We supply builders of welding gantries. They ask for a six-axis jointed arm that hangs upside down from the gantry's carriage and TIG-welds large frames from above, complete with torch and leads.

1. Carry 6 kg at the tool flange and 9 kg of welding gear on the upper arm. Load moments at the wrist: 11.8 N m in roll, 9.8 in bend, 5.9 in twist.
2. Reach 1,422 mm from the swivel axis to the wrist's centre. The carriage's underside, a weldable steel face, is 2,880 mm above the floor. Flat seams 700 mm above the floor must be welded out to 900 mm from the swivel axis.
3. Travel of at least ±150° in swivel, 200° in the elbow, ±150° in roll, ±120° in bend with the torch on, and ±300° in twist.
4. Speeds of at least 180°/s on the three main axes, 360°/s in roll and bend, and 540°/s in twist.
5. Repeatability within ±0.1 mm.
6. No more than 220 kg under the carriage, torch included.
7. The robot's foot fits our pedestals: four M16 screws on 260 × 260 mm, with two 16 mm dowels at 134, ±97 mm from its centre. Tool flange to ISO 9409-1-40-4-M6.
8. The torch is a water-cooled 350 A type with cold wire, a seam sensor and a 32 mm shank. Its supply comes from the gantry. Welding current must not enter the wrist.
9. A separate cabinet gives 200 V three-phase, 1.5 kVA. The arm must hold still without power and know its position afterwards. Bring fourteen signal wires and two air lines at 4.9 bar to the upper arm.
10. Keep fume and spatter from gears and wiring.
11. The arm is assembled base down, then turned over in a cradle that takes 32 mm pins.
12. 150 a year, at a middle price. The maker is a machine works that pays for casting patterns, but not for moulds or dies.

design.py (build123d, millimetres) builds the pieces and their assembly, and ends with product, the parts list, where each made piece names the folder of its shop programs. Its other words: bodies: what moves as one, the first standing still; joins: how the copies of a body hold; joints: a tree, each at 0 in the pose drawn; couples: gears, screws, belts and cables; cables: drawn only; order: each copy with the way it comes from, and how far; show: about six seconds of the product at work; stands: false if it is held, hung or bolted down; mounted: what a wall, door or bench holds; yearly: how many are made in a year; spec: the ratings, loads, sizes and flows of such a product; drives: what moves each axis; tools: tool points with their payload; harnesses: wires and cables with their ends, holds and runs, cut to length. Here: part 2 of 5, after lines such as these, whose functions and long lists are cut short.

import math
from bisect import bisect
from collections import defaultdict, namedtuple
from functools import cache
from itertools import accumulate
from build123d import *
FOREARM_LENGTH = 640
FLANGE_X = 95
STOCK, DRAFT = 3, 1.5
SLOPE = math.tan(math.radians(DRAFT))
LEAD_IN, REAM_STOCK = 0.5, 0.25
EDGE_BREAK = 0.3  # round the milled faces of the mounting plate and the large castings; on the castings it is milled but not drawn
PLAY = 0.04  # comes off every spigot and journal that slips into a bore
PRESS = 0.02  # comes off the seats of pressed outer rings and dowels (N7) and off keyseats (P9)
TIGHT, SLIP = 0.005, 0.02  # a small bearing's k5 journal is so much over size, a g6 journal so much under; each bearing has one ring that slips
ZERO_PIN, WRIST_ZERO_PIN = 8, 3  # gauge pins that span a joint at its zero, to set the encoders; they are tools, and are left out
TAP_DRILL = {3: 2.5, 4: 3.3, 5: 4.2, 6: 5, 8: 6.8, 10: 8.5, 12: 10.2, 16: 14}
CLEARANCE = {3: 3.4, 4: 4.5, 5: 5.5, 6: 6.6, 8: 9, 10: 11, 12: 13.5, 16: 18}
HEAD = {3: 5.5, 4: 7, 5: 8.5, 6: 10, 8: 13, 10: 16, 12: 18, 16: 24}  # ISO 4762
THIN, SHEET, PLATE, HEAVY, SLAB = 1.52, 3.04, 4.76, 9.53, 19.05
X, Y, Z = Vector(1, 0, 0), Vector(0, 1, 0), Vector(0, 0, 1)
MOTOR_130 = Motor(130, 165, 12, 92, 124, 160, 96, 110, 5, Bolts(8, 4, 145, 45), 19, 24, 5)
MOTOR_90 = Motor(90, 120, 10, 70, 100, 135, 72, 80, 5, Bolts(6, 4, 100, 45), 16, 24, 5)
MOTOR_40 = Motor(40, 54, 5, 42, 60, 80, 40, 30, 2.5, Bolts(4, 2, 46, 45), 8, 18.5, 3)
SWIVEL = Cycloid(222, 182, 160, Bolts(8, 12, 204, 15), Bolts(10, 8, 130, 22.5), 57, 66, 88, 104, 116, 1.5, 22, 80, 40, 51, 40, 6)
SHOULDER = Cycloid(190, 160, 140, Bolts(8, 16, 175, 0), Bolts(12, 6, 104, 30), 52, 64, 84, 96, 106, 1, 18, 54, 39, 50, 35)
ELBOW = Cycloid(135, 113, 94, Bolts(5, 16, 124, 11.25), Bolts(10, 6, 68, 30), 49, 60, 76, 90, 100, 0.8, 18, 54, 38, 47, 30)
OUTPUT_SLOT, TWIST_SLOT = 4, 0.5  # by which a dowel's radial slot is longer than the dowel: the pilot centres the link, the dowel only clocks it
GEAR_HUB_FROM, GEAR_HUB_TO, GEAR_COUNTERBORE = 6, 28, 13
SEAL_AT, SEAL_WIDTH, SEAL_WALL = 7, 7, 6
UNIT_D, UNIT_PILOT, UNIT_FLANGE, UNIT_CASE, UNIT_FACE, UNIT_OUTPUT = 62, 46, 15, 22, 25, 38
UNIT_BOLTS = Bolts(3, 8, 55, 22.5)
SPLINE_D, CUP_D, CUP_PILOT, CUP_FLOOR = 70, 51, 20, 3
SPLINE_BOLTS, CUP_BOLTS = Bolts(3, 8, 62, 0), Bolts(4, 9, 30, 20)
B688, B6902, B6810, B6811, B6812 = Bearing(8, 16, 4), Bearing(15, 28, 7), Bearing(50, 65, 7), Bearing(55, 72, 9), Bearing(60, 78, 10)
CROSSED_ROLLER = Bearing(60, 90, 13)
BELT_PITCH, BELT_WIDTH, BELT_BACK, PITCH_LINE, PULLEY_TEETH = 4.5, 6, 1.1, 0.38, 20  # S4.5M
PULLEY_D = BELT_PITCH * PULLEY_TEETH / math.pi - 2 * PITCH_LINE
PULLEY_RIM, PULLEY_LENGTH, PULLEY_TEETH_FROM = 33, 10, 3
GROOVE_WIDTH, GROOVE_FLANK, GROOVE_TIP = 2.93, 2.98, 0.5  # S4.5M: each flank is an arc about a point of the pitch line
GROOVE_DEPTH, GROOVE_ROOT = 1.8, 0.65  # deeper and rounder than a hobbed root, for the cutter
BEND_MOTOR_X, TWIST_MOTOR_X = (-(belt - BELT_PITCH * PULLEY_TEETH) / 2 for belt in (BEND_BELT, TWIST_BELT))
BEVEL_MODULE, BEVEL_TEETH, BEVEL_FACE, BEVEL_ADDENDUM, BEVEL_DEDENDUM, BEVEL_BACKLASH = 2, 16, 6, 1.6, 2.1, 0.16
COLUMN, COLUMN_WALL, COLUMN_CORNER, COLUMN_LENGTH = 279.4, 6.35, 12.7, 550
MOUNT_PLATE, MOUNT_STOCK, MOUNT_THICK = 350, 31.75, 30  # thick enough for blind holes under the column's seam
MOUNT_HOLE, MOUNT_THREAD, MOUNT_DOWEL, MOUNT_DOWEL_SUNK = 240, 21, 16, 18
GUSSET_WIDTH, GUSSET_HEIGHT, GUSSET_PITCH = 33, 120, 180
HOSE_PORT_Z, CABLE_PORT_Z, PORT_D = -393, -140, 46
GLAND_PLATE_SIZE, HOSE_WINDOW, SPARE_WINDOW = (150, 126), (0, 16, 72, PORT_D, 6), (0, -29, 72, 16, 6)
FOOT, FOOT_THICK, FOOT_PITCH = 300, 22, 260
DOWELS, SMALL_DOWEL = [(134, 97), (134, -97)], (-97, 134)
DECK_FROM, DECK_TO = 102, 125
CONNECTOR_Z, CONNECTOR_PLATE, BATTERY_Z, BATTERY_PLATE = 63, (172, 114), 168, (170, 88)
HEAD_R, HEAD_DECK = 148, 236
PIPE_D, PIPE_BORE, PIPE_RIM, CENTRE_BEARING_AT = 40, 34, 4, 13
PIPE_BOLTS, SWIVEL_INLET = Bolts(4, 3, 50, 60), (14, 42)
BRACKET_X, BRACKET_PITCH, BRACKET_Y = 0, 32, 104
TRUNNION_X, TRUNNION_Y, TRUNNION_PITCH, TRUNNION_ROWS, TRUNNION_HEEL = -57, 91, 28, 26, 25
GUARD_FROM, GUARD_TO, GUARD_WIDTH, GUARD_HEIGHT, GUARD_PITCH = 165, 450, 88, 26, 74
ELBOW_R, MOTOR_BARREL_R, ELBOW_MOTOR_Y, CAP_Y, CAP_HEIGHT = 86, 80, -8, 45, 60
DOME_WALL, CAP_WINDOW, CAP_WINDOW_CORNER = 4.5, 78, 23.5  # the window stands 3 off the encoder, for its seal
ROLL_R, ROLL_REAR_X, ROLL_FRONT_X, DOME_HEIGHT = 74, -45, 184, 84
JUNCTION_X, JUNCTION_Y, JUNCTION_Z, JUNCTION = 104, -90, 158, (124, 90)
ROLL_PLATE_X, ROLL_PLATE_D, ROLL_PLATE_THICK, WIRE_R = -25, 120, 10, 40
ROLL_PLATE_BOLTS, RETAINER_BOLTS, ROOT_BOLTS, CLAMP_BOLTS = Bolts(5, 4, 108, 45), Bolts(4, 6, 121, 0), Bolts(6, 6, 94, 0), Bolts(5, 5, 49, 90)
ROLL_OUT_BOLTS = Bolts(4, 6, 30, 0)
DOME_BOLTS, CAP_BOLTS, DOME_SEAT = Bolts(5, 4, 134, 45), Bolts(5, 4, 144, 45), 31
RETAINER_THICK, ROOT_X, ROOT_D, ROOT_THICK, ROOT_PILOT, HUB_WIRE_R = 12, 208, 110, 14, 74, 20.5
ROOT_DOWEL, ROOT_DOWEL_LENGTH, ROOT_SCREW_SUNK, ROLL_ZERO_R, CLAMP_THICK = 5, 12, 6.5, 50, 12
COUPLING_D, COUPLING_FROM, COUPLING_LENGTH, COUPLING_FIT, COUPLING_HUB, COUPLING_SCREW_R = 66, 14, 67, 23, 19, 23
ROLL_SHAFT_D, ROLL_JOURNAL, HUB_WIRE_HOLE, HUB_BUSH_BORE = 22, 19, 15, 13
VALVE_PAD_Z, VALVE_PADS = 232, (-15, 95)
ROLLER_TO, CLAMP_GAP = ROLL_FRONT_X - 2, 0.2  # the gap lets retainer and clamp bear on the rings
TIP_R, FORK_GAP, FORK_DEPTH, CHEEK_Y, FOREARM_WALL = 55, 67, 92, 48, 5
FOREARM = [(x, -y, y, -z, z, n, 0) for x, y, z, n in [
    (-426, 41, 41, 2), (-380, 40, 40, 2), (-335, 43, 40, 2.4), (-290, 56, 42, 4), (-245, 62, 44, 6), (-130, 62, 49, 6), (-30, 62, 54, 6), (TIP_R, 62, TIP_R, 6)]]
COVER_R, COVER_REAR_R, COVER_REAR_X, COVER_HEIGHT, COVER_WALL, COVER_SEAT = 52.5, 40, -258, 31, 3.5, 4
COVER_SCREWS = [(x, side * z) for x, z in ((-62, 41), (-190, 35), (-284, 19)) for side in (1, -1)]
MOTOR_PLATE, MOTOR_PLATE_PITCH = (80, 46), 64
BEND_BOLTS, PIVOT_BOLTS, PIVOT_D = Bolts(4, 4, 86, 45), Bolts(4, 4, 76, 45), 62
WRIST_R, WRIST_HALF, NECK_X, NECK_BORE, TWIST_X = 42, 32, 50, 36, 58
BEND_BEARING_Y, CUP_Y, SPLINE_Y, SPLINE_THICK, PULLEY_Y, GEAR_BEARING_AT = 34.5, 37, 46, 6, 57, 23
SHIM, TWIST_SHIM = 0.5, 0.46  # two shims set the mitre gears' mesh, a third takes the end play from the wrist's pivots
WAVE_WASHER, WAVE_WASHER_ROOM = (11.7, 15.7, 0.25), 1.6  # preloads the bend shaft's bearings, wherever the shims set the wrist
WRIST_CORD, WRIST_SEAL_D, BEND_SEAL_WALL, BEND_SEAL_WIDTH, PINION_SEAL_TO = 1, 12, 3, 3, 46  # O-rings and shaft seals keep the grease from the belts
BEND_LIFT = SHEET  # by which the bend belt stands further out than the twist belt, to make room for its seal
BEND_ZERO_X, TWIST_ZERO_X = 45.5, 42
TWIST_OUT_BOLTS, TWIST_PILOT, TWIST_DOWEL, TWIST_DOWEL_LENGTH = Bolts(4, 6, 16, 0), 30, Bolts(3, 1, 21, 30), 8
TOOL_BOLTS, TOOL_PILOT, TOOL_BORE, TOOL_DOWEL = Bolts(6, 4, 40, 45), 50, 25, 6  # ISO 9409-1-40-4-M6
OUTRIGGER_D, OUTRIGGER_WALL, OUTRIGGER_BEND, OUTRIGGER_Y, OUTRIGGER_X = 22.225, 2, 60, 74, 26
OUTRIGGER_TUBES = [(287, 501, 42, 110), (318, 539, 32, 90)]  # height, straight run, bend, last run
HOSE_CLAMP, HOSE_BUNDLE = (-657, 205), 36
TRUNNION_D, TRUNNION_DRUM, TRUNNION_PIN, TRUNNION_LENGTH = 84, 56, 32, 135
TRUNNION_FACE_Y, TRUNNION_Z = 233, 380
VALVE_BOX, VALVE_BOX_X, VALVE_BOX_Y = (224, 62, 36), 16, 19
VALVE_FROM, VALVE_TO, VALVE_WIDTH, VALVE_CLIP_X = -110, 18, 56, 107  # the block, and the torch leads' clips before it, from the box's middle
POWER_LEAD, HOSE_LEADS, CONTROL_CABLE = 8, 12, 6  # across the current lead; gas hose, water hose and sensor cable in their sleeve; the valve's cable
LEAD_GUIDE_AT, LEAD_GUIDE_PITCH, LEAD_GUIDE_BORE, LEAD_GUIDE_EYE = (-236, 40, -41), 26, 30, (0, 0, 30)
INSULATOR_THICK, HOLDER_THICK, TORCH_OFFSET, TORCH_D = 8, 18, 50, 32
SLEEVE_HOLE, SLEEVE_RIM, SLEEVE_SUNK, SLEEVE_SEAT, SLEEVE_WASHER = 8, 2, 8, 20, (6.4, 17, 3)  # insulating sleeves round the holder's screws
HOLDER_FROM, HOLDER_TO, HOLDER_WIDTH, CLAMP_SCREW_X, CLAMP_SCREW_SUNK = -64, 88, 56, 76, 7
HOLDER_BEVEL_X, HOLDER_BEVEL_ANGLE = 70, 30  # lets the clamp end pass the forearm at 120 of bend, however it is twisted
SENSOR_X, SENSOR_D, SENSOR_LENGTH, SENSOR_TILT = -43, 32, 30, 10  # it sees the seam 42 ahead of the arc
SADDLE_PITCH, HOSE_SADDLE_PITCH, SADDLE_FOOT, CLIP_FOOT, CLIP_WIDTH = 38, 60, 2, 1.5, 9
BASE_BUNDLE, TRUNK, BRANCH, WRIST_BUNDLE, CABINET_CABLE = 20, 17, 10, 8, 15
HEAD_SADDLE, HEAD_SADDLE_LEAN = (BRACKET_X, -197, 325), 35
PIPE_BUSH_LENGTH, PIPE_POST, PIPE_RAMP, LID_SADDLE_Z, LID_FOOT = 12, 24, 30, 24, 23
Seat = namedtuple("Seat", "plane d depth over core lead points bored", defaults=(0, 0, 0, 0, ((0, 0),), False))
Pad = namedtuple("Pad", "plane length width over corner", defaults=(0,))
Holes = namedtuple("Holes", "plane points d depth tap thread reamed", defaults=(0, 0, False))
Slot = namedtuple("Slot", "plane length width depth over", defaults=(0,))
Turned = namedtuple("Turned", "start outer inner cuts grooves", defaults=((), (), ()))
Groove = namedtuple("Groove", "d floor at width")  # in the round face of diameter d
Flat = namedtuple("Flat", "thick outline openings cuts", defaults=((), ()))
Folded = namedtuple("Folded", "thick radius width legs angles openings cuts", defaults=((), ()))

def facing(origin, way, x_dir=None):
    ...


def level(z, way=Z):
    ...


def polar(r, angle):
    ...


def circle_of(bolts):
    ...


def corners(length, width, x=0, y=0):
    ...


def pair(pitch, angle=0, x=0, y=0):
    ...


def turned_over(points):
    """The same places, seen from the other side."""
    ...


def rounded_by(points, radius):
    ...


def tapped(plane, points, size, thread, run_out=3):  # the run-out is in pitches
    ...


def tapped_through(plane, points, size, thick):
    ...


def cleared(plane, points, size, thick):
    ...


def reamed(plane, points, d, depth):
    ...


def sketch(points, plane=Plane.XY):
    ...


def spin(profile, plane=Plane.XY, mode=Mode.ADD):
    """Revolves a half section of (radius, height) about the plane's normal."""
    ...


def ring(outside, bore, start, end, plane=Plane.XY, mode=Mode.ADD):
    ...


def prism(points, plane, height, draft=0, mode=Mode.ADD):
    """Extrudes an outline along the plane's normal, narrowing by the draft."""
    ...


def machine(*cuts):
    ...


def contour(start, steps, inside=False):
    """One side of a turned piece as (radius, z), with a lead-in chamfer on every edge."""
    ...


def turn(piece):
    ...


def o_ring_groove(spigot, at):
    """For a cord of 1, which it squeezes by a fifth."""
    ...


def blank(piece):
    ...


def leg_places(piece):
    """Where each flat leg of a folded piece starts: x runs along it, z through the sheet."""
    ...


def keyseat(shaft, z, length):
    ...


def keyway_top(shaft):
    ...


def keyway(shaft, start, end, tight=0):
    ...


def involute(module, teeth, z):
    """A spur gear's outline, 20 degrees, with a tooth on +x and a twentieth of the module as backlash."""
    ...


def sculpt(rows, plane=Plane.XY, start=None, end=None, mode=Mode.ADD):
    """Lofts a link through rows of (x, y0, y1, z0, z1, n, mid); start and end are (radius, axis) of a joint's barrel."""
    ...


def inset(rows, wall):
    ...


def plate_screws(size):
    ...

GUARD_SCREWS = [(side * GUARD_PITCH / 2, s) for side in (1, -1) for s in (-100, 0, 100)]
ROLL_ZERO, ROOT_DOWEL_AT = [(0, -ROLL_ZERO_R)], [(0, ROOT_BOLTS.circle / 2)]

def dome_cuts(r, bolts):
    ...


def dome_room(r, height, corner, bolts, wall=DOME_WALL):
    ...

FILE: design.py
def dome_skin(r, height, corner, bolts, window=0):
    with BuildPart() as skin:
        spin([(0, -2), (r, -2), (r - height * SLOPE, height, corner), (0, height)])
        add(dome_room(r, height, corner, bolts), mode=Mode.SUBTRACT)
        for k in range(bolts.count):
            prism(rounded_by(corners(40, 16, bolts.circle / 2 + 12), 7.5), level(height, -Z).rotated((0, 0, bolts.start + 360 * k / bolts.count)), height - DOME_SEAT - 2, DRAFT, Mode.SUBTRACT)
        if window:
            prism(rounded_by(corners(window + 1, window + 1), CAP_WINDOW_CORNER - STOCK), level(height - 8), 10, 3, Mode.SUBTRACT)
    return skin.part


REAR_DOME, REAR_DOME_CUTS = (ROLL_R, DOME_HEIGHT, 46, DOME_BOLTS), dome_cuts(ROLL_R, DOME_BOLTS)
MOTOR_CAP = (MOTOR_BARREL_R, CAP_HEIGHT, 21, CAP_BOLTS, CAP_WINDOW - 2 * STOCK)
MOTOR_CAP_CUTS = [*dome_cuts(MOTOR_BARREL_R, CAP_BOLTS), Pad(level(CAP_HEIGHT - DOME_WALL - 1.5), CAP_WINDOW, CAP_WINDOW, DOME_WALL + 3, CAP_WINDOW_CORNER)]


def make_rear_dome():
    with BuildPart() as dome:
        add(dome_skin(*REAR_DOME))
        machine(*REAR_DOME_CUTS)
    return dome.part


def make_motor_cap():
    with BuildPart() as cap:
        add(dome_skin(*MOTOR_CAP))
        machine(*MOTOR_CAP_CUTS)
    return cap.part


ROOT_FACE = facing((ROOT_X - FOREARM_LENGTH, 0, 0), -X)
BEND_SIDE, TWIST_SIDE = facing((0, 0, 0), Y), facing((0, 0, 0), -Y)
# Windows in the cheeks as (side, x, length): one takes each motor, and the one across from it reaches that motor's plugs
WINDOW_HEIGHT, MOTOR_WINDOW, PLUG_WINDOW_X, PLUG_WINDOW = 45, 48, -238, 70
WINDOWS = [(BEND_SIDE, BEND_MOTOR_X, MOTOR_WINDOW), (BEND_SIDE, -160, 62), (TWIST_SIDE, TWIST_MOTOR_X, MOTOR_WINDOW), (TWIST_SIDE, PLUG_WINDOW_X, PLUG_WINDOW)]
BEND_ZERO = [(BEND_ZERO_X, 0)]
SUPPORT_X, SUPPORT_SCREW_X, SUPPORT_PITCH, SUPPORT_DEPTH, WRIST_CLIP_X, WRIST_CLIP_Y = -288, -282, 9, 19, -322, -4
SUPPORT_SCREWS, LEAD_GUIDE_FACE = pair(SUPPORT_PITCH, 90, SUPPORT_SCREW_X), facing(LEAD_GUIDE_AT, -Z)
CHEEK_RUN_OUT = 2  # leaves the blind holes in the thin cheeks a floor


def cheek_cuts(side, bolts, motor_x):
    face = side.offset(CHEEK_Y)
    return [Pad(face.shift_origin(face.from_local_coords((-135, 0))), 390, 2 * TIP_R + 6, 5),
            tapped_through(face, circle_of(bolts) + pair(MOTOR_PLATE_PITCH, x=motor_x), 4, 15),
            tapped(face, COVER_SCREWS, 5, 9.5, CHEEK_RUN_OUT)]


FOREARM_CUTS = [
    *cheek_cuts(BEND_SIDE, BEND_BOLTS, BEND_MOTOR_X),
    *cheek_cuts(TWIST_SIDE, PIVOT_BOLTS, TWIST_MOTOR_X),
    Seat(BEND_SIDE.offset(CHEEK_Y), B6812.outside, CHEEK_Y - WRIST_HALF, lead=LEAD_IN),
    Seat(BEND_SIDE.offset(-WRIST_HALF), PIVOT_D, CHEEK_Y - WRIST_HALF + 4, bored=True),  # in line with the bearing seat
    Seat(TWIST_SIDE.offset(CHEEK_Y), PIVOT_D + 0.4, 1, core=PIVOT_D - 22, lead=LEAD_IN),
    Seat(ROOT_FACE, ROOT_D + 10, over=6.5, core=60),
    Seat(ROOT_FACE, ROOT_PILOT, 4, core=60, lead=LEAD_IN),
    tapped_through(ROOT_FACE, circle_of(ROOT_BOLTS), 6, ROOT_THICK + 2),
    reamed(ROOT_FACE, turned_over(ROOT_DOWEL_AT), ROOT_DOWEL + SLIP, ROOT_DOWEL_LENGTH / 2 + 1.5),
    cleared(ROOT_FACE, turned_over(ROLL_ZERO), WRIST_ZERO_PIN, ROOT_THICK + 2),
    reamed(TWIST_SIDE.offset(CHEEK_Y), BEND_ZERO, WRIST_ZERO_PIN, CHEEK_Y - WRIST_HALF),
    tapped(TWIST_SIDE.offset(CHEEK_Y), BEND_ZERO, 4, 5.5),  # for the plug that keeps dust from the belt
    tapped(TWIST_SIDE.offset(CHEEK_Y), SUPPORT_SCREWS, 3, 7.5, CHEEK_RUN_OUT),
    Pad(LEAD_GUIDE_FACE, LEAD_GUIDE_PITCH + 12, 18, STOCK + 2, 5),
    tapped(LEAD_GUIDE_FACE, pair(LEAD_GUIDE_PITCH), 4, 9),
]


@cache
def forearm_skin():
    cheek, high = CHEEK_Y + 2, 70
    with BuildPart() as skin:
        sculpt(FOREARM, end=(TIP_R, "y"))
        prism([(-cheek, -high), (cheek, -high), (cheek + 1.5, 0), (cheek, high), (-cheek, high), (-cheek - 1.5, 0)], Plane.YZ.offset(-500), 600, mode=Mode.INTERSECT)
        mouth = rounded_by(corners(2 * FORK_DEPTH + 3, FORK_GAP + 3), 14)
        with BuildPart(mode=Mode.SUBTRACT):
            for way in (Z, -Z):
                prism(mouth, level(-way.Z * high, way), high, math.degrees(math.atan(1.5 / high)))
        spin([(0, 6), (ROOT_D / 2, 2), (ROOT_D / 2, -ROOT_THICK), (42, -ROOT_THICK - 2), (38, -ROOT_THICK - 10), (0, -ROOT_THICK - 10)], ROOT_FACE)
    return skin.part


@cache
def forearm_room():
    rows = [(-440, -34, 34, -34, 34, 2, 0), *inset(FOREARM[1:3], FOREARM_WALL), (-290, -38, 38, -36, 36, 2.6, 0), (-245, -38, 38, -38, 38, 3, 0), (-FORK_DEPTH - 8, -38, 38, -44, 44, 4, 0)]
    with BuildPart() as room:
        sculpt(rows)
        for side, x, length in WINDOWS:
            prism(rounded_by(corners(length, WINDOW_HEIGHT, x), 5), side.offset(20), 36)
    return room.part


def make_forearm():
    with BuildPart() as forearm:
        add(forearm_skin())
        add(forearm_room(), mode=Mode.SUBTRACT)
        machine(*FOREARM_CUTS)
    return forearm.part


SIDE_COVER_CUTS = [
    Pad(facing((-123, 0, 0), -Z), 370, 2 * COVER_R + 12, STOCK + 1),
    cleared(level(0, -Z), COVER_SCREWS, 5, COVER_SEAT + 1),
    Seat(level(COVER_SEAT), 10, over=COVER_HEIGHT - COVER_SEAT, points=COVER_SCREWS),
]


def cover_shell(wall, start):
    """The side cover's crown, or with a wall the room under it."""
    front, rear = COVER_R - wall, COVER_REAR_R - wall
    touch = 90 + math.degrees(math.asin((rear - front) / COVER_REAR_X))
    a, b = Vector(polar(front, touch)), Vector(polar(rear, touch)) + X * COVER_REAR_X
    with BuildPart() as shell:
        with BuildSketch(level(start)):
            with BuildLine():
                ThreePointArc((a.X, -a.Y), (front, 0), a)
                Line(a, b)
                ThreePointArc(b, (COVER_REAR_X - rear, 0), (b.X, -b.Y))
                Line((b.X, -b.Y), (a.X, -a.Y))
            make_face()
        extrude(amount=COVER_HEIGHT - wall - start, taper=2)
        fillet(shell.edges().group_by(Axis.Z)[-1], 17 - wall)
    return shell.part


def side_cover_skin():
    with BuildPart() as room:
        add(cover_shell(COVER_WALL, -2))
        for x, y in COVER_SCREWS:
            spin([(0, -3), (8.2, -3), (9.2, COVER_HEIGHT), (0, COVER_HEIGHT)], facing((x, y, 0), Z), Mode.SUBTRACT)
    with BuildPart() as skin:
        add(cover_shell(0, -2))
        add(room.part, mode=Mode.SUBTRACT)
    return skin.part


def make_side_cover():
    with BuildPart() as cover:
        add(side_cover_skin())
        machine(*SIDE_COVER_CUTS)
    return cover.part


TWIST_AXIS = facing((0, 0, 0), X, Z)
NECK_FACE = TWIST_AXIS.offset(NECK_X - TWIST_SHIM)
GEAR_ROOM_PORTS = [facing(way * (WRIST_R - 1), way) for way in (Z, -Z)]  # grease inlet and outlet
WRIST_BODY_CUTS = [
    Seat(TWIST_SIDE.offset(WRIST_HALF), 2 * WRIST_R + 6, over=STOCK + 1, core=36),
    Seat(TWIST_SIDE.offset(WRIST_HALF), B6811.outside - PRESS, B6811.width, core=36, lead=LEAD_IN),
    Seat(TWIST_SIDE.offset(WRIST_HALF - B6811.width), 67, 1, core=36),
    Seat(BEND_SIDE.offset(WRIST_HALF), 2 * WRIST_R + 6, over=STOCK + 1),
    Seat(BEND_SIDE.offset(WRIST_HALF), CUP_PILOT, 3.5, lead=LEAD_IN),
    tapped_through(BEND_SIDE.offset(WRIST_HALF), circle_of(CUP_BOLTS), 4, 11),
    Seat(NECK_FACE, UNIT_D + 6, over=6),
    Seat(NECK_FACE, NECK_BORE, 38, lead=LEAD_IN),
    tapped(NECK_FACE, circle_of(UNIT_BOLTS), 3, 8),
    reamed(TWIST_SIDE.offset(UNIT_D / 2), BEND_ZERO, WRIST_ZERO_PIN, 6),
    reamed(level(UNIT_D / 2), [(TWIST_ZERO_X, 0)], WRIST_ZERO_PIN, 6),  # a gauge with two pins spans from here to the tool flange's rim
    *(cut for port in GEAR_ROOM_PORTS for cut in (Seat(port, 9, over=2), Holes(port, [(0, 0)], TAP_DRILL[5], 18, 5, 7))),
]


def wrist_body_skin():
    half = WRIST_HALF + 2
    with BuildPart() as skin:
        spin([(0, -half), (WRIST_R - 1, -half), (WRIST_R, 0), (WRIST_R - 1, half), (0, half)], BEND_SIDE.rotated((0, 180, 0)))
        spin([(0, 0), (UNIT_D / 2, 0), (UNIT_D / 2, NECK_X + 2), (0, NECK_X + 4.5)], TWIST_AXIS)
        fillet(skin.edges(Select.NEW), 2.5)
        spin([(0, -21), (25, -21, 5), (27, half + 1), (0, half + 1)], TWIST_SIDE, Mode.SUBTRACT)  # gear room
    return skin.part


def make_wrist_body():
    with BuildPart() as body:
        add(wrist_body_skin())
        machine(*WRIST_BODY_CUTS)
    return body.part


# ================================================================ turned and milled pieces
def input_blank(reducer, motor):
    relief = math.ceil(2 * keyway_top(motor.shaft) + 1)
    return Turned(GEAR_HUB_FROM,
                  [(reducer.hub, GEAR_HUB_TO), (reducer.module * (reducer.pinion - 3), reducer.teeth_from), (reducer.module * (reducer.pinion + 2), reducer.teeth_to)],
                  [(motor.shaft, motor.reach - 3), (relief, motor.reach), (CLEARANCE[motor.end_screw], reducer.teeth_to - reducer.sunk), *[(GEAR_COUNTERBORE, reducer.teeth_to)] * (reducer.sunk > 0)])


def input_gear(reducer, motor):
    with BuildPart() as gear:
        turn(input_blank(reducer, motor))
        keyway(motor.shaft, GEAR_HUB_FROM, motor.reach - 1)
        with BuildSketch(level(reducer.teeth_from)):
            Circle(reducer.hub)
            add(involute(reducer.module, reducer.pinion, 0), mode=Mode.SUBTRACT)
        extrude(amount=reducer.teeth_to - reducer.teeth_from, dir=Z, mode=Mode.SUBTRACT)
    return gear.part


def make_swivel_input_gear():
    return input_gear(SWIVEL, MOTOR_90)


def make_shoulder_input_gear():
    return input_gear(SHOULDER, MOTOR_130)


def make_elbow_input_gear():
    return input_gear(ELBOW, MOTOR_90)


PIPE_LENGTH = HEAD_DECK - DECK_FROM - 2
CABLE_PIPE = Turned(-PIPE_RIM, [(57, 0), (PIPE_D + 0.06, CENTRE_BEARING_AT - 1), (PIPE_D - PLAY, PIPE_LENGTH)], [(PIPE_BORE, PIPE_LENGTH)],
                    [cleared(level(-PIPE_RIM, -Z), circle_of(PIPE_BOLTS), 4, PIPE_RIM)], [Groove(PIPE_BORE, PIPE_BORE + 2, PIPE_BUSH_LENGTH - PIPE_RIM - 0.5, 3)])  # the groove takes the bush's bead


def make_cable_pipe():
    with BuildPart() as pipe:
        turn(CABLE_PIPE)
    return pipe.part


WIRE_HOLES, WIRE_HOLE_D, ROLL_PORTS = [(-WIRE_R, 0), (0, WIRE_R)], 16, pair(51, 90)
ROLL_MOTOR_PLATE = Turned(-ROLL_PLATE_THICK, [(ROLL_PLATE_D - 3 * PLAY, 0), (UNIT_PILOT - PLAY, 1.5)], [(MOTOR_40.pilot, -7), (20, 1.5)], [
    cleared(level(0), circle_of(ROLL_PLATE_BOLTS), 5, ROLL_PLATE_THICK),
    cleared(level(0), circle_of(UNIT_BOLTS), 3, ROLL_PLATE_THICK),  # screwed from behind, so that the motor comes out under the dome
    Holes(level(0), WIRE_HOLES, WIRE_HOLE_D, ROLL_PLATE_THICK + 1),
    tapped(level(-ROLL_PLATE_THICK, -Z), turned_over(circle_of(MOTOR_40.bolts)), 4, 6),
    Holes(level(1.5), pair(40, 90), 9, 3.5),  # pockets that open the grease inlet and outlet into the reducer
    Holes(level(-ROLL_PLATE_THICK, -Z), ROLL_PORTS, TAP_DRILL[5], ROLL_PLATE_THICK + 1, 5, 6.5)])


def make_roll_motor_plate():
    with BuildPart() as plate:
        turn(ROLL_MOTOR_PLATE)
    return plate.part


ROLLER_FROM, HUB_FLOOR = ROLLER_TO - CROSSED_ROLLER.width, ROLL_FRONT_X + RETAINER_THICK
HUB_FROM, ROLL_KEY_AT, ROLL_KEY_LENGTH = ROLLER_FROM + CLAMP_GAP, 183, 20
ROLL_STUB_TO, ROLL_SHAFT_FROM, END_WASHER = COUPLING_FROM + COUPLING_FIT, COUPLING_FROM + COUPLING_LENGTH - COUPLING_FIT, (6.6, 25, 3)
STUB_KEY_AT, SHAFT_KEY_AT = ROLL_STUB_TO - COUPLING_FIT / 2, ROLL_SHAFT_FROM + COUPLING_FIT / 2
ROLL_STUB = Turned(-2, [(44, 6), (ROLL_SHAFT_D - PLAY / 2, ROLL_STUB_TO)], [(UNIT_OUTPUT, 0), (0, ROLL_STUB_TO)],
                   [cleared(level(0, -Z), circle_of(ROLL_OUT_BOLTS), 4, 6), keyseat(ROLL_SHAFT_D, STUB_KEY_AT, ROLL_KEY_LENGTH)])
ROLL_SHAFT = Turned(ROLL_SHAFT_FROM, [(ROLL_SHAFT_D - PLAY / 2, HUB_FROM), (ROLL_JOURNAL + PRESS, HUB_FLOOR - 0.5)],
                    cuts=[tapped(level(HUB_FLOOR - 0.5), [(0, 0)], 6, 15), keyseat(ROLL_SHAFT_D, SHAFT_KEY_AT, ROLL_KEY_LENGTH), keyseat(ROLL_JOURNAL, ROLL_KEY_AT, ROLL_KEY_LENGTH)])
COUPLING_SCREWS = [facing((-13, COUPLING_SCREW_R, z), -X) for z in (COUPLING_HUB / 2, COUPLING_LENGTH - COUPLING_HUB / 2)]


def make_coupling_sleeve():
    """Keeps the wrist harness off the bellows. It snaps over the coupling's rear hub and stands clear of the front one."""
    r, wall, barb, front, mouth = COUPLING_D / 2, 2, 0.8, COUPLING_LENGTH + 1.5, ROLL_SHAFT_D / 2 + 4
    bead, lead_in, slits_to = 0.3, 1.5, COUPLING_LENGTH - COUPLING_HUB - 5  # the bead rides over the front hub and rests against the rear one
    with BuildPart() as sleeve:
        spin([(r + 0.3, -3), (r + wall, -3, 1), (r + wall, front + 6, 8), (mouth, front + 6, 1), (mouth, front), (r + 0.6, front),
              (r + 0.6, COUPLING_LENGTH - COUPLING_HUB), (r, slits_to), (r, COUPLING_HUB + lead_in + 3), (r - bead, COUPLING_HUB + lead_in + 0.6),
              (r - bead, COUPLING_HUB + lead_in), (r, COUPLING_HUB), (r, 0), (r - barb, 0), (r - barb, -0.8)])
        with PolarLocations(r, 6):  # slits, so that the barbs spring
            Box(4 * wall, 1.5, 2 * slits_to, mode=Mode.SUBTRACT)
        ring(HEAD[8], 0, 0, r, COUPLING_SCREWS[1], Mode.SUBTRACT)
    return sleeve.part


def make_roll_stub():
    with BuildPart() as stub:
        turn(ROLL_STUB)
    return stub.part


def make_roll_shaft():
    with BuildPart() as shaft:
        turn(ROLL_SHAFT)
    return shaft.part


ROLL_SEAL_D, HUB_BACK, HUB_WIRE_AT = 70, HUB_FLOOR + 1, [(0, -HUB_WIRE_R)]
ROOT_SCREW_SEAT = level(HUB_BACK + ROOT_SCREW_SUNK, -Z)
ROLL_HUB = Turned(HUB_FROM, [(CROSSED_ROLLER.bore + PRESS / 2, ROLLER_TO), (ROLL_SEAL_D, HUB_BACK), (ROOT_D, ROOT_X), (ROOT_PILOT - PLAY, ROOT_X + 3)], [(ROLL_JOURNAL, HUB_FLOOR), (58, ROOT_X + 3)], [
    Seat(level(HUB_BACK, -Z), 11, ROOT_SCREW_SUNK, points=circle_of(ROOT_BOLTS)),
    cleared(ROOT_SCREW_SEAT, circle_of(ROOT_BOLTS), 6, ROOT_X - HUB_BACK - ROOT_SCREW_SUNK),
    reamed(level(HUB_BACK, -Z), turned_over(ROOT_DOWEL_AT), ROOT_DOWEL - PRESS, ROOT_X - HUB_BACK + 1.5),
    reamed(level(HUB_BACK, -Z), turned_over(ROLL_ZERO), WRIST_ZERO_PIN, ROOT_X - HUB_BACK + 1.5),
    reamed(level(HUB_FROM, -Z), HUB_WIRE_AT, HUB_WIRE_HOLE, 29),
    tapped(level(HUB_FROM, -Z), circle_of(CLAMP_BOLTS), 5, 10)])


def make_roll_hub():
    with BuildPart() as hub:
        turn(ROLL_HUB)
        keyway(ROLL_JOURNAL, HUB_FROM, HUB_FLOOR, PRESS)  # P9: play here would reach the tool
    return hub.part


CLAMP_FACE = level(ROLLER_FROM - CLAMP_THICK, -Z)
BEARING_CLAMP = Turned(ROLLER_FROM - CLAMP_THICK, [(68, ROLLER_FROM)], [(ROLL_SHAFT_D + 0.2, ROLLER_FROM)],
                       [cleared(CLAMP_FACE, circle_of(CLAMP_BOLTS), 5, CLAMP_THICK), Holes(CLAMP_FACE, HUB_WIRE_AT, HUB_WIRE_HOLE + 0.5, CLAMP_THICK + 1)])


def make_bearing_clamp():
    with BuildPart() as clamp:
        turn(BEARING_CLAMP)
    return clamp.part


HUB_BUSH_LENGTH = HUB_FLOOR - CLAMP_FACE.origin.Z
HUB_BUSH = Turned(-HUB_BUSH_LENGTH, [(HUB_WIRE_HOLE + 4 * PRESS, 0), (18, 2)], [(HUB_BUSH_BORE, 2)])  # the wrist harness turns and slides in it


def make_hub_bush():
    with BuildPart() as bush:
        turn(HUB_BUSH)
    return bush.part


BEARING_RETAINER = Turned(ROLLER_TO, [(CROSSED_ROLLER.outside - 2 * PLAY, ROLL_FRONT_X + CLAMP_GAP), (133, HUB_FLOOR)], [(79, HUB_FLOOR - SEAL_WIDTH - 1), (ROLL_SEAL_D + 2 * SEAL_WALL, HUB_FLOOR)],
                          [cleared(level(HUB_FLOOR), circle_of(RETAINER_BOLTS) + ROLL_ZERO, 4, RETAINER_THICK)])


def make_bearing_retainer():
    with BuildPart() as retainer:
        turn(BEARING_RETAINER)
    return retainer.part


BEND_BEARING_TO, HOUSING_FACE, SHAFT_END = BEND_BEARING_Y + B6812.width, CHEEK_Y + 4, CHEEK_Y + MOTOR_40.reach
OUTER_BEARING_AT, PULLEY_KEY_AT, WAVE_KEY_AT, SMALL_KEY_LENGTH, WAVE_HUB = PULLEY_Y - B688.width, 62, 48, 6, 10
WAVE_WASHER_AT = CUP_Y - B688.width - WAVE_WASHER_ROOM
BEND_HUB = Turned(WRIST_HALF - 3, [(CUP_PILOT - PLAY, WRIST_HALF), (65, BEND_BEARING_Y), (B6812.bore + PRESS / 2, BEND_BEARING_TO)],
                  [(13, WAVE_WASHER_AT), (B688.outside, CUP_Y), (CUP_D, CUP_Y + 2), (54, BEND_BEARING_TO)],
                  [cleared(level(WRIST_HALF, -Z), circle_of(CUP_BOLTS), 4, CUP_Y - WRIST_HALF)])


def make_bend_hub():
    with BuildPart() as hub:
        turn(BEND_HUB)
    return hub.part


# Four screws hold the circular spline while it is meshed with the flexspline; the other four go through the cover, which brings the wave generator in last.
HOUSING_TOP, BEARING_COVER_TOP, GENERATOR_BORE, BEND_PORTS = PULLEY_Y - 1, PULLEY_Y + 1, 54, pair(44, 90)
SPLINE_SCREWS, BEARING_COVER_SCREWS = circle_of(SPLINE_BOLTS)[::2], circle_of(SPLINE_BOLTS)[1::2]
BEND_HOUSING = Turned(BEND_BEARING_TO + SHIM, [(B6812.outside - PLAY, CHEEK_Y), (94, HOUSING_FACE), (77, HOUSING_TOP)], [(SPLINE_D, SPLINE_Y + SPLINE_THICK), (GENERATOR_BORE, HOUSING_TOP)],
                      [cleared(level(HOUSING_FACE), circle_of(BEND_BOLTS), 4, 4), cleared(level(HOUSING_TOP), circle_of(SPLINE_BOLTS), 3, 4)], [o_ring_groove(B6812.outside, CHEEK_Y - 1.3)])
BEND_SEAL_TO = BEARING_COVER_TOP + BEND_SEAL_WIDTH
BEARING_COVER = Turned(OUTER_BEARING_AT, [(GENERATOR_BORE - PLAY / 2, HOUSING_TOP), (74, BEARING_COVER_TOP), (24, BEND_SEAL_TO)],
                       [(B688.outside, PULLEY_Y), (13.5, BEARING_COVER_TOP), (WRIST_SEAL_D + 2 * BEND_SEAL_WALL, BEND_SEAL_TO)], [
    cleared(level(BEARING_COVER_TOP), BEARING_COVER_SCREWS, 3, 2),
    cleared(level(BEARING_COVER_TOP), SPLINE_SCREWS, 6, 2),
    tapped_through(level(BEARING_COVER_TOP), BEND_PORTS, 4, BEARING_COVER_TOP - OUTER_BEARING_AT)], [o_ring_groove(GENERATOR_BORE, HOUSING_TOP - 1.3)])


def make_bend_housing():
    with BuildPart() as housing:
        turn(BEND_HOUSING)
    return housing.part


def make_bearing_cover():
    with BuildPart() as cover:
        turn(BEARING_COVER)
    return cover.part


def shaft_tail(lift=0):
    """The seats of the outer bearing and of the pulley."""
    return [(B688.bore + TIGHT, PULLEY_Y + lift), (8 - PLAY / 2, SHAFT_END + lift)]


def shaft_tail_cuts(lift=0):
    return [tapped(level(SHAFT_END + lift), [(0, 0)], 3, 7.5), keyseat(8, PULLEY_KEY_AT + lift, SMALL_KEY_LENGTH)]


BEND_SHAFT = Turned(CUP_Y - B688.width, [(B688.bore + TIGHT, CUP_Y), (10, OUTER_BEARING_AT - WAVE_HUB), *shaft_tail(BEND_LIFT)],
                    cuts=[*shaft_tail_cuts(BEND_LIFT), keyseat(8, WAVE_KEY_AT, SMALL_KEY_LENGTH)])


def make_bend_shaft():
    with BuildPart() as shaft:
        turn(BEND_SHAFT)
    return shaft.part

GEAR_BEARING_BORES = [(B6902.outside, GEAR_BEARING_AT + B6902.width), (WRIST_SEAL_D + 2 * SEAL_WALL, PINION_SEAL_TO), (13.5, OUTER_BEARING_AT)]
PIVOT_HOUSING = Turned(GEAR_BEARING_AT, [(B6811.bore - SLIP, WRIST_HALF + SHIM), (60, WRIST_HALF + 2), (PIVOT_D - PLAY, CHEEK_Y), (86, HOUSING_FACE), (30, PULLEY_Y)],
                       [*GEAR_BEARING_BORES, (B688.outside, PULLEY_Y)], [cleared(level(HOUSING_FACE), circle_of(PIVOT_BOLTS), 4, 4)], [o_ring_groove(B6811.bore, GEAR_BEARING_AT + B6811.width / 2)])
TWIST_PORTS = [facing(way * UNIT_D / 2 + Z * (NECK_X + TWIST_X) / 2, way) for way in (X, -X)]  # grease inlet and outlet
TWIST_HOUSING = Turned(GEAR_BEARING_AT, [(NECK_BORE - PLAY, NECK_X), (UNIT_D, TWIST_X), (UNIT_PILOT - PLAY, TWIST_X + 1.5)], [*GEAR_BEARING_BORES, (B688.outside, TWIST_X), (40, TWIST_X + 1.5)], [
    cleared(level(TWIST_X), circle_of(UNIT_BOLTS), 3, TWIST_X - NECK_X),
    *(Holes(port, [(0, 0)], TAP_DRILL[4], 16, 4, 6) for port in TWIST_PORTS),
    Holes(level(TWIST_X), pair(UNIT_D - 30), 5, 6)], [o_ring_groove(NECK_BORE, NECK_X - 4)])
O_RINGS = {f"O-ring {groove.d}": groove for piece in (BEND_HOUSING, BEARING_COVER, PIVOT_HOUSING, TWIST_HOUSING) for groove in piece.grooves}


def make_pivot_housing():
    with BuildPart() as housing:
        turn(PIVOT_HOUSING)
    return housing.part


def make_twist_housing():
    with BuildPart() as housing:
        turn(TWIST_HOUSING)
    return housing.part


def on_back_cone(across, height):
    """A point at the large end of the mitre gear's teeth, from the pitch point; the cone's apex is the origin."""
    pitch = BEVEL_MODULE * BEVEL_TEETH / 2
    return Vector(pitch + height / math.sqrt(2), across, pitch - height / math.sqrt(2))


def bevel_flank(height):
    """(across, height) of a tooth gap's flank, by the involute of the equivalent spur gear."""
    pitch = BEVEL_MODULE * BEVEL_TEETH / math.sqrt(2)
    roll = lambda r: math.tan(a := math.acos(min(pitch * math.cos(math.radians(20)) / r, 1))) - a
    angle = (math.pi * BEVEL_MODULE / 2 + BEVEL_BACKLASH) / 2 / pitch + roll(pitch + height) - roll(pitch)
    return (pitch + height) * math.sin(angle), (pitch + height) * math.cos(angle) - pitch


BEVEL_TIP, BEVEL_HEEL = on_back_cone(0, BEVEL_ADDENDUM), on_back_cone(0, -4)
BEVEL_TOE = BEVEL_TIP * (1 - BEVEL_FACE / on_back_cone(0, 0).length)
BEVEL_SHAFT = [(19, GEAR_BEARING_AT), (B6902.bore + PRESS / 2, GEAR_BEARING_AT + B6902.width), (WRIST_SEAL_D, PINION_SEAL_TO + 1), (10.5, OUTER_BEARING_AT), *shaft_tail()]
BEVEL_ROOT = 1.2  # the gap's least width, for the cutter
BEVEL_GAP = [bevel_flank(height) for height in (-BEVEL_DEDENDUM, -1.3, 0.2, BEVEL_ADDENDUM + 0.3)]


def bevel_outline(shaft):
    return [*((corner.X, corner.Z) for corner in (BEVEL_TOE, BEVEL_TIP, BEVEL_HEEL)), (shaft[0][0] / 2, BEVEL_HEEL.Z), *contour(BEVEL_HEEL.Z, shaft)[2:]]


def make_bevel_gear():
    right, left = ([on_back_cone(side * across, height) for across, height in BEVEL_GAP] for side in (1, -1))
    sections = [Wire([Edge.make_line(left[0] * k, right[0] * k), Edge.make_line(right[0] * k, right[1] * k), Edge.make_three_point_arc(*(p * k for p in right[1:])),
                      Edge.make_line(right[3] * k, left[3] * k), Edge.make_three_point_arc(*(p * k for p in left[:0:-1])), Edge.make_line(left[1] * k, left[0] * k)]) for k in (0.55, 1.05)]
    root = on_back_cone(0, BEVEL_GAP[0][1] + 0.02) * 1.05
    with BuildPart() as gear:
        spin([(0, BEVEL_TOE.Z), *bevel_outline(BEVEL_SHAFT), (0, SHAFT_END)])
        with PolarLocations(0, BEVEL_TEETH):
            add(Solid.make_loft(sections, ruled=True), mode=Mode.SUBTRACT)
            add(Solid.extrude(sketch([(0, 0), (root.X, root.Z), (root.X + 8, 0)], Plane.XZ.offset(-BEVEL_ROOT / 2)), Y * -BEVEL_ROOT), mode=Mode.SUBTRACT)
        machine(*shaft_tail_cuts())
    return gear.part


PULLEY = Turned(0, [(12, PULLEY_TEETH_FROM - 1), (PULLEY_RIM, PULLEY_TEETH_FROM), (PULLEY_D, PULLEY_LENGTH)], [(8, PULLEY_LENGTH)])


def pulley_section():  # S4.5M
    tip = PULLEY_D / 2
    with BuildSketch() as groove:
        for side, mode in ((1, Mode.ADD), (-1, Mode.INTERSECT)):
            with Locations((tip + PITCH_LINE, side * GROOVE_WIDTH / 2)):
                Circle(GROOVE_FLANK, mode=mode)
        Rectangle(2 * (tip - GROOVE_DEPTH), PULLEY_D, mode=Mode.SUBTRACT)
    with BuildSketch() as section:
        Circle(tip)
        with PolarLocations(0, PULLEY_TEETH):
            add(groove.sketch, mode=Mode.SUBTRACT)
        fillet(section.vertices().sort_by_distance((0, 0, 0))[:2 * PULLEY_TEETH], GROOVE_ROOT)
        fillet(section.vertices().sort_by_distance((0, 0, 0))[-2 * PULLEY_TEETH:], GROOVE_TIP)
    return section.face()


def make_pulley():
    teeth = pulley_section()
    with BuildPart() as pulley:
        turn(PULLEY)
        keyway(8, 0, PULLEY_LENGTH)
        with BuildSketch(level(PULLEY_TEETH_FROM)):
            Circle(PULLEY_RIM)
            add(teeth, mode=Mode.SUBTRACT)
        extrude(amount=PULLEY_LENGTH, dir=Z, mode=Mode.SUBTRACT)
    return pulley.part


OUTPUT_FACE, FLANGE_D, FLANGE_FLOOR = TWIST_X + UNIT_FACE, 56, 3
TOOL_DOWEL_AT = [(TOOL_BOLTS.circle / 2, 0)]
TWIST_SLOT_FACE = facing((*circle_of(TWIST_DOWEL)[0], OUTPUT_FACE + FLANGE_FLOOR), Z, Vector(polar(1, TWIST_DOWEL.start)))
TOOL_FLANGE = Turned(OUTPUT_FACE - 2, [(FLANGE_D, FLANGE_X - 7), (TOOL_PILOT - PLAY / 2, FLANGE_X)], [(TWIST_PILOT, OUTPUT_FACE), (0, OUTPUT_FACE + FLANGE_FLOOR), (TOOL_BORE, FLANGE_X)], [
    tapped_through(level(FLANGE_X), circle_of(TOOL_BOLTS), 6, 14),
    reamed(level(FLANGE_X), TOOL_DOWEL_AT, TOOL_DOWEL, 7),
    Slot(TWIST_SLOT_FACE, TWIST_DOWEL.size + TWIST_SLOT, TWIST_DOWEL.size + 1.5 * SLIP, FLANGE_FLOOR + 0.5, FLANGE_X - OUTPUT_FACE - FLANGE_FLOOR),
    reamed(facing((-FLANGE_D / 2, 0, OUTPUT_FACE + 2), -X), [(0, 0)], WRIST_ZERO_PIN, 6),
    cleared(level(OUTPUT_FACE + FLANGE_FLOOR), circle_of(TWIST_OUT_BOLTS), 4, FLANGE_FLOOR)])  # ISO 9409-1-40-4-M6


def make_tool_flange():
    with BuildPart() as flange:
        turn(TOOL_FLANGE)
    return flange.part


INSULATOR = Turned(-4, [(TOOL_BORE - 0.1, 0), (HOLDER_WIDTH, INSULATOR_THICK), (TOOL_BORE - 0.1, INSULATOR_THICK + 3)],
                   cuts=[cleared(level(INSULATOR_THICK), circle_of(TOOL_BOLTS) + TOOL_DOWEL_AT, 6, INSULATOR_THICK)])


def make_insulator():
    with BuildPart() as disc:
        turn(INSULATOR)
    return disc.part


HOLDER_TOP = INSULATOR_THICK + HOLDER_THICK
HOLDER_OUTLINE = rounded_by(corners(HOLDER_TO - HOLDER_FROM, HOLDER_WIDTH, (HOLDER_TO + HOLDER_FROM) / 2), 6)
HOLDER_SIDE = facing((CLAMP_SCREW_X, HOLDER_WIDTH / 2, HOLDER_TOP - CLAMP_SCREW_SUNK), Y)
HOLDER_BEVEL = facing((HOLDER_BEVEL_X, 0, INSULATOR_THICK), X * math.sin(math.radians(HOLDER_BEVEL_ANGLE)) - Z * math.cos(math.radians(HOLDER_BEVEL_ANGLE)), Y)
HOLDER_CUTS = [
    Seat(level(HOLDER_TOP), TORCH_D, HOLDER_THICK + 1, lead=LEAD_IN, points=[(TORCH_OFFSET, 0)]),
    Seat(level(INSULATOR_THICK, -Z), TOOL_BORE, 4, lead=LEAD_IN),
    Seat(level(HOLDER_TOP), SLEEVE_SEAT, SLEEVE_SUNK, points=circle_of(TOOL_BOLTS)),
    Holes(level(HOLDER_TOP - SLEEVE_SUNK), circle_of(TOOL_BOLTS), SLEEVE_HOLE, HOLDER_THICK - SLEEVE_SUNK + 1),
    reamed(level(INSULATOR_THICK, -Z), TOOL_DOWEL_AT, TOOL_DOWEL + SLIP, 7),  # blind, so that the dowel is captive
    Slot(facing((CLAMP_SCREW_X, 0, INSULATOR_THICK), -Z), 32, 4, HOLDER_THICK + 0.5),
    Pad(HOLDER_BEVEL, HOLDER_WIDTH + 4, 50, 12),
    Holes(HOLDER_SIDE, [(0, 0)], CLEARANCE[6], HOLDER_WIDTH / 2 - 1),
    tapped(HOLDER_SIDE.offset(-HOLDER_WIDTH / 2), [(0, 0)], 6, 18.5),
]
SENSOR_SEAT = facing((SENSOR_X, 0, HOLDER_TOP - 3.5), Z).rotated((0, SENSOR_TILT, 0))
SENSOR_CUTS = [Seat(SENSOR_SEAT, SENSOR_D + 2, over=7), tapped_through(SENSOR_SEAT, [(0, 0)], 8, HOLDER_THICK - 3)]


def make_torch_holder():
    with BuildPart() as holder:
        prism(HOLDER_OUTLINE, level(INSULATOR_THICK), HOLDER_THICK)
        machine(*HOLDER_CUTS, *SENSOR_CUTS)
    return holder.part


TRUNNION = Turned(0, [(TRUNNION_D, TRUNNION_DRUM), (TRUNNION_PIN, TRUNNION_LENGTH)], cuts=[tapped(level(0, -Z), [(0, 0)], 12, 28)])  # for turning the arm over in a cradle


def make_trunnion():
    with BuildPart() as trunnion:
        turn(TRUNNION)
    return trunnion.part


# ================================================================ column, tubes and sheet pieces
HOSE_PORT, CABLE_PORT = (facing((-COLUMN / 2, 0, z), -X, -Y) for z in (HOSE_PORT_Z, CABLE_PORT_Z))
PLUG_PLACES, USER_SOCKET_AT, AIR_AT = [(45, 0), (-3, 0)], (-50, -24), [(-59, 16), (-40, 16)]
PLUG_SCREWS, TRUNK_HOLE = corners(32, 83), 24  # bulkhead housing, size 10B
COLUMN_CUTS = [Holes(HOSE_PORT, [HOSE_WINDOW[:2]], PORT_D + 4, COLUMN_WALL + 1), Holes(CABLE_PORT, PLUG_PLACES, TRUNK_HOLE, COLUMN_WALL + 1),
               Holes(HOSE_PORT, pair(40, 0, *SPARE_WINDOW[:2]), TRUNK_HOLE, COLUMN_WALL + 1),  # ways for further lines
               tapped_through(HOSE_PORT, plate_screws(GLAND_PLATE_SIZE), 5, COLUMN_WALL)]


def make_column():
    with BuildPart() as column:
        with BuildSketch(level(-MOUNT_THICK, -Z)):
            RectangleRounded(COLUMN, COLUMN, COLUMN_CORNER)
            RectangleRounded(COLUMN - 2 * COLUMN_WALL, COLUMN - 2 * COLUMN_WALL, COLUMN_CORNER - COLUMN_WALL, mode=Mode.SUBTRACT)
        extrude(amount=COLUMN_LENGTH)
        machine(*COLUMN_CUTS)
    return column.part


def outrigger_tube(run, angle, last):
    with BuildPart() as tube:
        with BuildLine():
            straight = Line((0, 0), (run, 0))
            bend = JernArc(straight @ 1, straight % 1, OUTRIGGER_BEND, angle)
            PolarLine(bend @ 1, last, angle)
        with BuildSketch(Plane.YZ):
            Circle(OUTRIGGER_D / 2)
            Circle(OUTRIGGER_D / 2 - OUTRIGGER_WALL, mode=Mode.SUBTRACT)
        sweep()
    return tube.part


def make_upper_outrigger_tube():
    return outrigger_tube(*OUTRIGGER_TUBES[0][1:])


def make_lower_outrigger_tube():
    return outrigger_tube(*OUTRIGGER_TUBES[1][1:])


def holes_for(points, size):
    return [(*point, CLEARANCE[size]) for point in points]


def panel_threads(socket, air):
    """M20x1 for the user socket and M10x1 for the air unions."""
    return [Holes(level(PLATE), [socket], 19, PLATE + 2, 20, PLATE + 2), Holes(level(PLATE), air, 9, PLATE + 2, 10, PLATE + 2)]


def saddle_height(bundle):
    return bundle / 2 + SADDLE_FOOT


def angle_bracket(thick, radius, foot, upright, openings, width=56):
    """An L, by its outside lengths."""
    return Folded(thick, radius, width, (foot - thick - radius, upright - thick - radius), (90,), openings)


BOARD, BOARD_THICK, BOARD_AT, STANDOFF, BATTERY_AT, BATTERY_SCREWS = (72, 44), 1.6, 22, 8, -46, 30
BOARD_HOLES = corners(BOARD[0] - 9, BOARD[1] - 9)
LID_TRUNK_AT, LID_SOCKET_AT, LID_AIR_AT, GASKET = (22, 14), (-32, 14), [(-37, -16), (-20, -24)], 1
GASKET_SQUEEZE, LID_FOOT_EDGE, LID_TOE = 0.2, 8.5, (LID_TRUNK_AT[0], LID_TRUNK_AT[1] + saddle_height(TRUNK) + LID_FOOT)
LID_BRACKET_SCREWS = pair(SADDLE_PITCH, 0, LID_TOE[0], LID_TOE[1] - LID_FOOT_EDGE)
VALVE_HOLES, VALVE_CLIPS = pair(90, 0, -42, -10), {POWER_LEAD: (VALVE_CLIP_X, -9.5), HOSE_LEADS: (VALVE_CLIP_X, 22.5), CONTROL_CABLE: (VALVE_CLIP_X - 11, -12)}
VALVE_SCREWS, VALVE_CLIP_SCREWS = ([(VALVE_BOX_X + x, VALVE_BOX_Y + y) for x, y in points] for points in (VALVE_HOLES, VALVE_CLIPS.values()))

MOUNTING_PLATE = Flat(MOUNT_STOCK, rounded_by(corners(MOUNT_PLATE, MOUNT_PLATE), 10), [(0, 0, MOUNT_HOLE)], [  # faced, drilled, tapped and reamed after welding
    *(Pad(facing((0, side * MOUNT_PLATE / 4, MOUNT_THICK), Z), MOUNT_PLATE + 4, MOUNT_PLATE / 2 + 4, 2) for side in (1, -1)),
    Holes(level(MOUNT_THICK), corners(FOOT_PITCH, FOOT_PITCH), TAP_DRILL[16], MOUNT_THREAD + 3, 16, MOUNT_THREAD),
    reamed(level(MOUNT_THICK), DOWELS, MOUNT_DOWEL - 1.5 * PRESS, MOUNT_DOWEL_SUNK + 2)])
GUSSET = Flat(HEAVY, [(0, 0), (GUSSET_WIDTH, 0), (GUSSET_WIDTH, 15), (8, GUSSET_HEIGHT), (0, GUSSET_HEIGHT)])
GLAND_PLATE = Flat(SHEET, rounded_by(corners(*GLAND_PLATE_SIZE), 6), [HOSE_WINDOW, SPARE_WINDOW, *holes_for(plate_screws(GLAND_PLATE_SIZE), 5)])
CONNECTOR_PANEL = Flat(PLATE, rounded_by(corners(*CONNECTOR_PLATE), 6), [*((*at, 36, 66, 3) for at in PLUG_PLACES), *holes_for(plate_screws(CONNECTOR_PLATE), 5)], [
    tapped_through(level(PLATE), [(x + u, y + v) for x, y in PLUG_PLACES for u, v in PLUG_SCREWS], 4, PLATE), *panel_threads(USER_SOCKET_AT, AIR_AT)])
BATTERY_COVER = Flat(THIN, rounded_by(corners(*BATTERY_PLATE), 6), holes_for(plate_screws(BATTERY_PLATE), 5) + holes_for(pair(BATTERY_SCREWS, x=BATTERY_AT), 3),
                     [Holes(level(THIN), [(x + BOARD_AT, y) for x, y in BOARD_HOLES], 4.2, THIN + 1)])
LID_EDGE, LID_SLOT = rounded_by(corners(*JUNCTION), 9), JUNCTION[1] / 2 - LID_TRUNK_AT[1]
LID_NOTCH = [(LID_TRUNK_AT[0] + x * TRUNK_HOLE / 2, LID_TRUNK_AT[1] + y, *corner)  # open to the edge, so that the lid goes over the finished harness
             for x, y, *corner in ((1, LID_SLOT), (1, -TRUNK_HOLE / 2, TRUNK_HOLE / 2), (-1, -TRUNK_HOLE / 2, TRUNK_HOLE / 2), (-1, LID_SLOT))]
JUNCTION_LID = Flat(PLATE, [*LID_EDGE[:3], *LID_NOTCH, LID_EDGE[3]], cuts=[
    cleared(level(PLATE), plate_screws(JUNCTION), 4, PLATE), tapped_through(level(PLATE), LID_BRACKET_SCREWS, 4, PLATE), *panel_threads(LID_SOCKET_AT, LID_AIR_AT)])
JUNCTION_GASKET = Flat(GASKET, LID_EDGE, [(0, 0, JUNCTION[0] - 18, JUNCTION[1] - 16, 20), *holes_for(plate_screws(JUNCTION), 4)])
TWIST_SHIM_RING = Flat(TWIST_SHIM, rounded_by(corners(UNIT_D, UNIT_D), UNIT_D / 2), [(0, 0, NECK_BORE + 0.5), *holes_for(circle_of(UNIT_BOLTS), 3)])  # cut in several gauges, and picked to suit
WRIST_MOTOR_PLATE = Flat(PLATE, rounded_by(corners(*MOTOR_PLATE), 6), [(0, 0, MOTOR_40.pilot + 0.3), *((*at, 7, 4.8, 2.4) for at in pair(MOTOR_PLATE_PITCH))],
                         [tapped_through(level(PLATE), circle_of(MOTOR_40.bolts), 4, PLATE)])  # slotted to tension the belt
BEND_MOTOR_SPACER = Flat(BEND_LIFT, rounded_by(corners(MOTOR_PLATE[0], WINDOW_HEIGHT + 9), 12), [(0, 0, MOTOR_WINDOW, WINDOW_HEIGHT, 5), *holes_for(pair(MOTOR_PLATE_PITCH), 4)])
PULLEY_FLANGE = Flat(THIN, rounded_by(corners(PULLEY_RIM, PULLEY_RIM), PULLEY_RIM / 2), holes_for([(0, 0)], 3))
OUTRIGGER_TIP = Flat(PLATE, rounded_by([(-566, 205), (-596, 270), (-622, 282), (-700, 225), (-700, 185), (-606, 168)], 8), [(-620, 230, 32, 24, 4)],
                     [tapped_through(level(PLATE), pair(HOSE_SADDLE_PITCH, 0, *HOSE_CLAMP), 4, PLATE)])
HOSE_BRACKET = Flat(PLATE, rounded_by(corners(VALVE_BOX[0] + 24, VALVE_BOX[1] + 10, VALVE_BOX_X - 12, VALVE_BOX_Y - 5), 6), holes_for([(x, 0) for x in VALVE_PADS], 6),
                    [tapped_through(level(PLATE), VALVE_SCREWS + VALVE_CLIP_SCREWS, 4, PLATE)])

FOOT_EDGE, THIN_BEND = 16, 2 * THIN
VALVE_COVER = Folded(THIN, THIN, VALVE_BOX[0], (VALVE_BOX[2] - THIN_BEND - 0.5, VALVE_BOX[1] - 2 * THIN_BEND, VALVE_BOX[2] - THIN_BEND - 0.5), (90, 90),
                     [(1, VALVE_BOX[1] / 2 - THIN_BEND + y - VALVE_BOX_Y, x - VALVE_BOX_X, CLEARANCE[4]) for x, y in VALVE_SCREWS])
GUARD_FLANGE, GUARD_EDGE = FOOT_EDGE - THIN_BEND, (GUARD_WIDTH - GUARD_PITCH) / 2
CABLE_GUARD = Folded(THIN, THIN, GUARD_TO - GUARD_FROM, (GUARD_FLANGE, GUARD_HEIGHT - 2 * THIN_BEND, GUARD_WIDTH - 2 * FOOT_EDGE - 2 * THIN, GUARD_HEIGHT - 2 * THIN_BEND, GUARD_FLANGE),
                     (90, -90, -90, 90), [(0, GUARD_EDGE, s, CLEARANCE[4]) if x < 0 else (4, GUARD_FLANGE - GUARD_EDGE, s, CLEARANCE[4]) for x, s in GUARD_SCREWS])
# The support hooks round the rear edge of the plug window, and reaches back into the forearm's neck
SUPPORT_TURN_X = PLUG_WINDOW_X - PLUG_WINDOW / 2 + 0.5
CABLE_SUPPORT = Folded(THIN, THIN, 2 * SUPPORT_PITCH, (SUPPORT_TURN_X - SUPPORT_X, SUPPORT_DEPTH - THIN_BEND, SUPPORT_TURN_X - WRIST_CLIP_X + 6), (-90, -90),
                       [*((0, x - SUPPORT_X, y, CLEARANCE[3]) for x, y in SUPPORT_SCREWS), (2, SUPPORT_TURN_X - WRIST_CLIP_X, WRIST_CLIP_Y, CLEARANCE[4])])
# The cable bracket has a saddle at each end: its inner leg climbs over the pipe's rim to a post beside the swivel axis
PLATE_BEND = PLATE + 5
BRACKET_HEEL = BRACKET_Y - saddle_height(BASE_BUNDLE) - PLATE_BEND - PIPE_RAMP / math.sqrt(2)
CABLE_BRACKET = Folded(PLATE, 5, 56, (PIPE_POST, PIPE_RAMP, BRACKET_HEEL - HEAD_SADDLE[1] - BRACKET_Y - 5, HEAD_SADDLE[2] - HEAD_DECK + 22 - PLATE_BEND), (45, 45, 90),
                       [(2, *at, CLEARANCE[8]) for at in pair(BRACKET_PITCH, 90, BRACKET_HEEL)])
PIPE_SADDLE_FACE = facing((PIPE_POST / 2, 0, 0), -Z, Y)
HEAD_SADDLE_FACE = Plane(leg_places(CABLE_BRACKET)[2] * facing((BRACKET_HEEL - HEAD_SADDLE[1] - BRACKET_Y, 0, HEAD_SADDLE[2] - HEAD_DECK), -X).location)
CABLE_BRACKET = CABLE_BRACKET._replace(cuts=[tapped_through(PIPE_SADDLE_FACE, pair(SADDLE_PITCH), 4, PLATE), tapped_through(HEAD_SADDLE_FACE, pair(SADDLE_PITCH, HEAD_SADDLE_LEAN), 4, PLATE)])
LID_SADDLE_FACE = facing((LID_FOOT, 0, LID_SADDLE_Z), X)
LID_BRACKET = angle_bracket(PLATE, 5, LID_FOOT, LID_SADDLE_Z + 9, (), SADDLE_PITCH + 12)._replace(
    cuts=[cleared(level(0, -Z), pair(SADDLE_PITCH, 90, LID_FOOT_EDGE), 4, PLATE), tapped_through(LID_SADDLE_FACE, pair(SADDLE_PITCH), 4, PLATE)])  # its foot bridges the lid's notch
OUTRIGGER_FOOT = angle_bracket(HEAVY, 13, BRACKET_Y + FOOT_EDGE - OUTRIGGER_Y + OUTRIGGER_D / 2 + HEAVY, 102, ())._replace(
    cuts=[cleared(level(0, -Z), pair(BRACKET_PITCH, 90, FOOT_EDGE), 8, HEAVY)])
TRUNNION_REACH = TRUNNION_FACE_Y - TRUNNION_Y + TRUNNION_HEEL
TRUNNION_ARM = angle_bracket(SLAB, 31, TRUNNION_REACH, TRUNNION_Z - HEAD_DECK + 30, ())._replace(
    cuts=[cleared(level(0, -Z), corners(TRUNNION_ROWS, TRUNNION_PITCH, TRUNNION_HEEL), 10, SLAB), cleared(facing((TRUNNION_REACH, 0, TRUNNION_Z - HEAD_DECK), X), [(0, 0)], 12, SLAB)])


def make_mounting_plate():
    with BuildPart() as plate:
        blank(MOUNTING_PLATE)
        underside, *_, top = plate.faces().sort_by(Axis.Z)
        chamfer([*underside.outer_wire().edges(), *top.outer_wire().edges(), *top.inner_wires().sort_by(SortBy.LENGTH)[-1].edges()], EDGE_BREAK)
    return plate.part


def make_gusset():
    with BuildPart() as gusset:
        blank(GUSSET)
    return gusset.part


def make_gland_plate():
    with BuildPart() as plate:
        blank(GLAND_PLATE)
    return plate.part


def make_connector_plate():
    with BuildPart() as plate:
        blank(CONNECTOR_PANEL)
    return plate.part


def make_battery_cover():
    with BuildPart() as cover:
        blank(BATTERY_COVER)
    return cover.part


def make_junction_lid():
    with BuildPart() as lid:
        blank(JUNCTION_LID)
    return lid.part
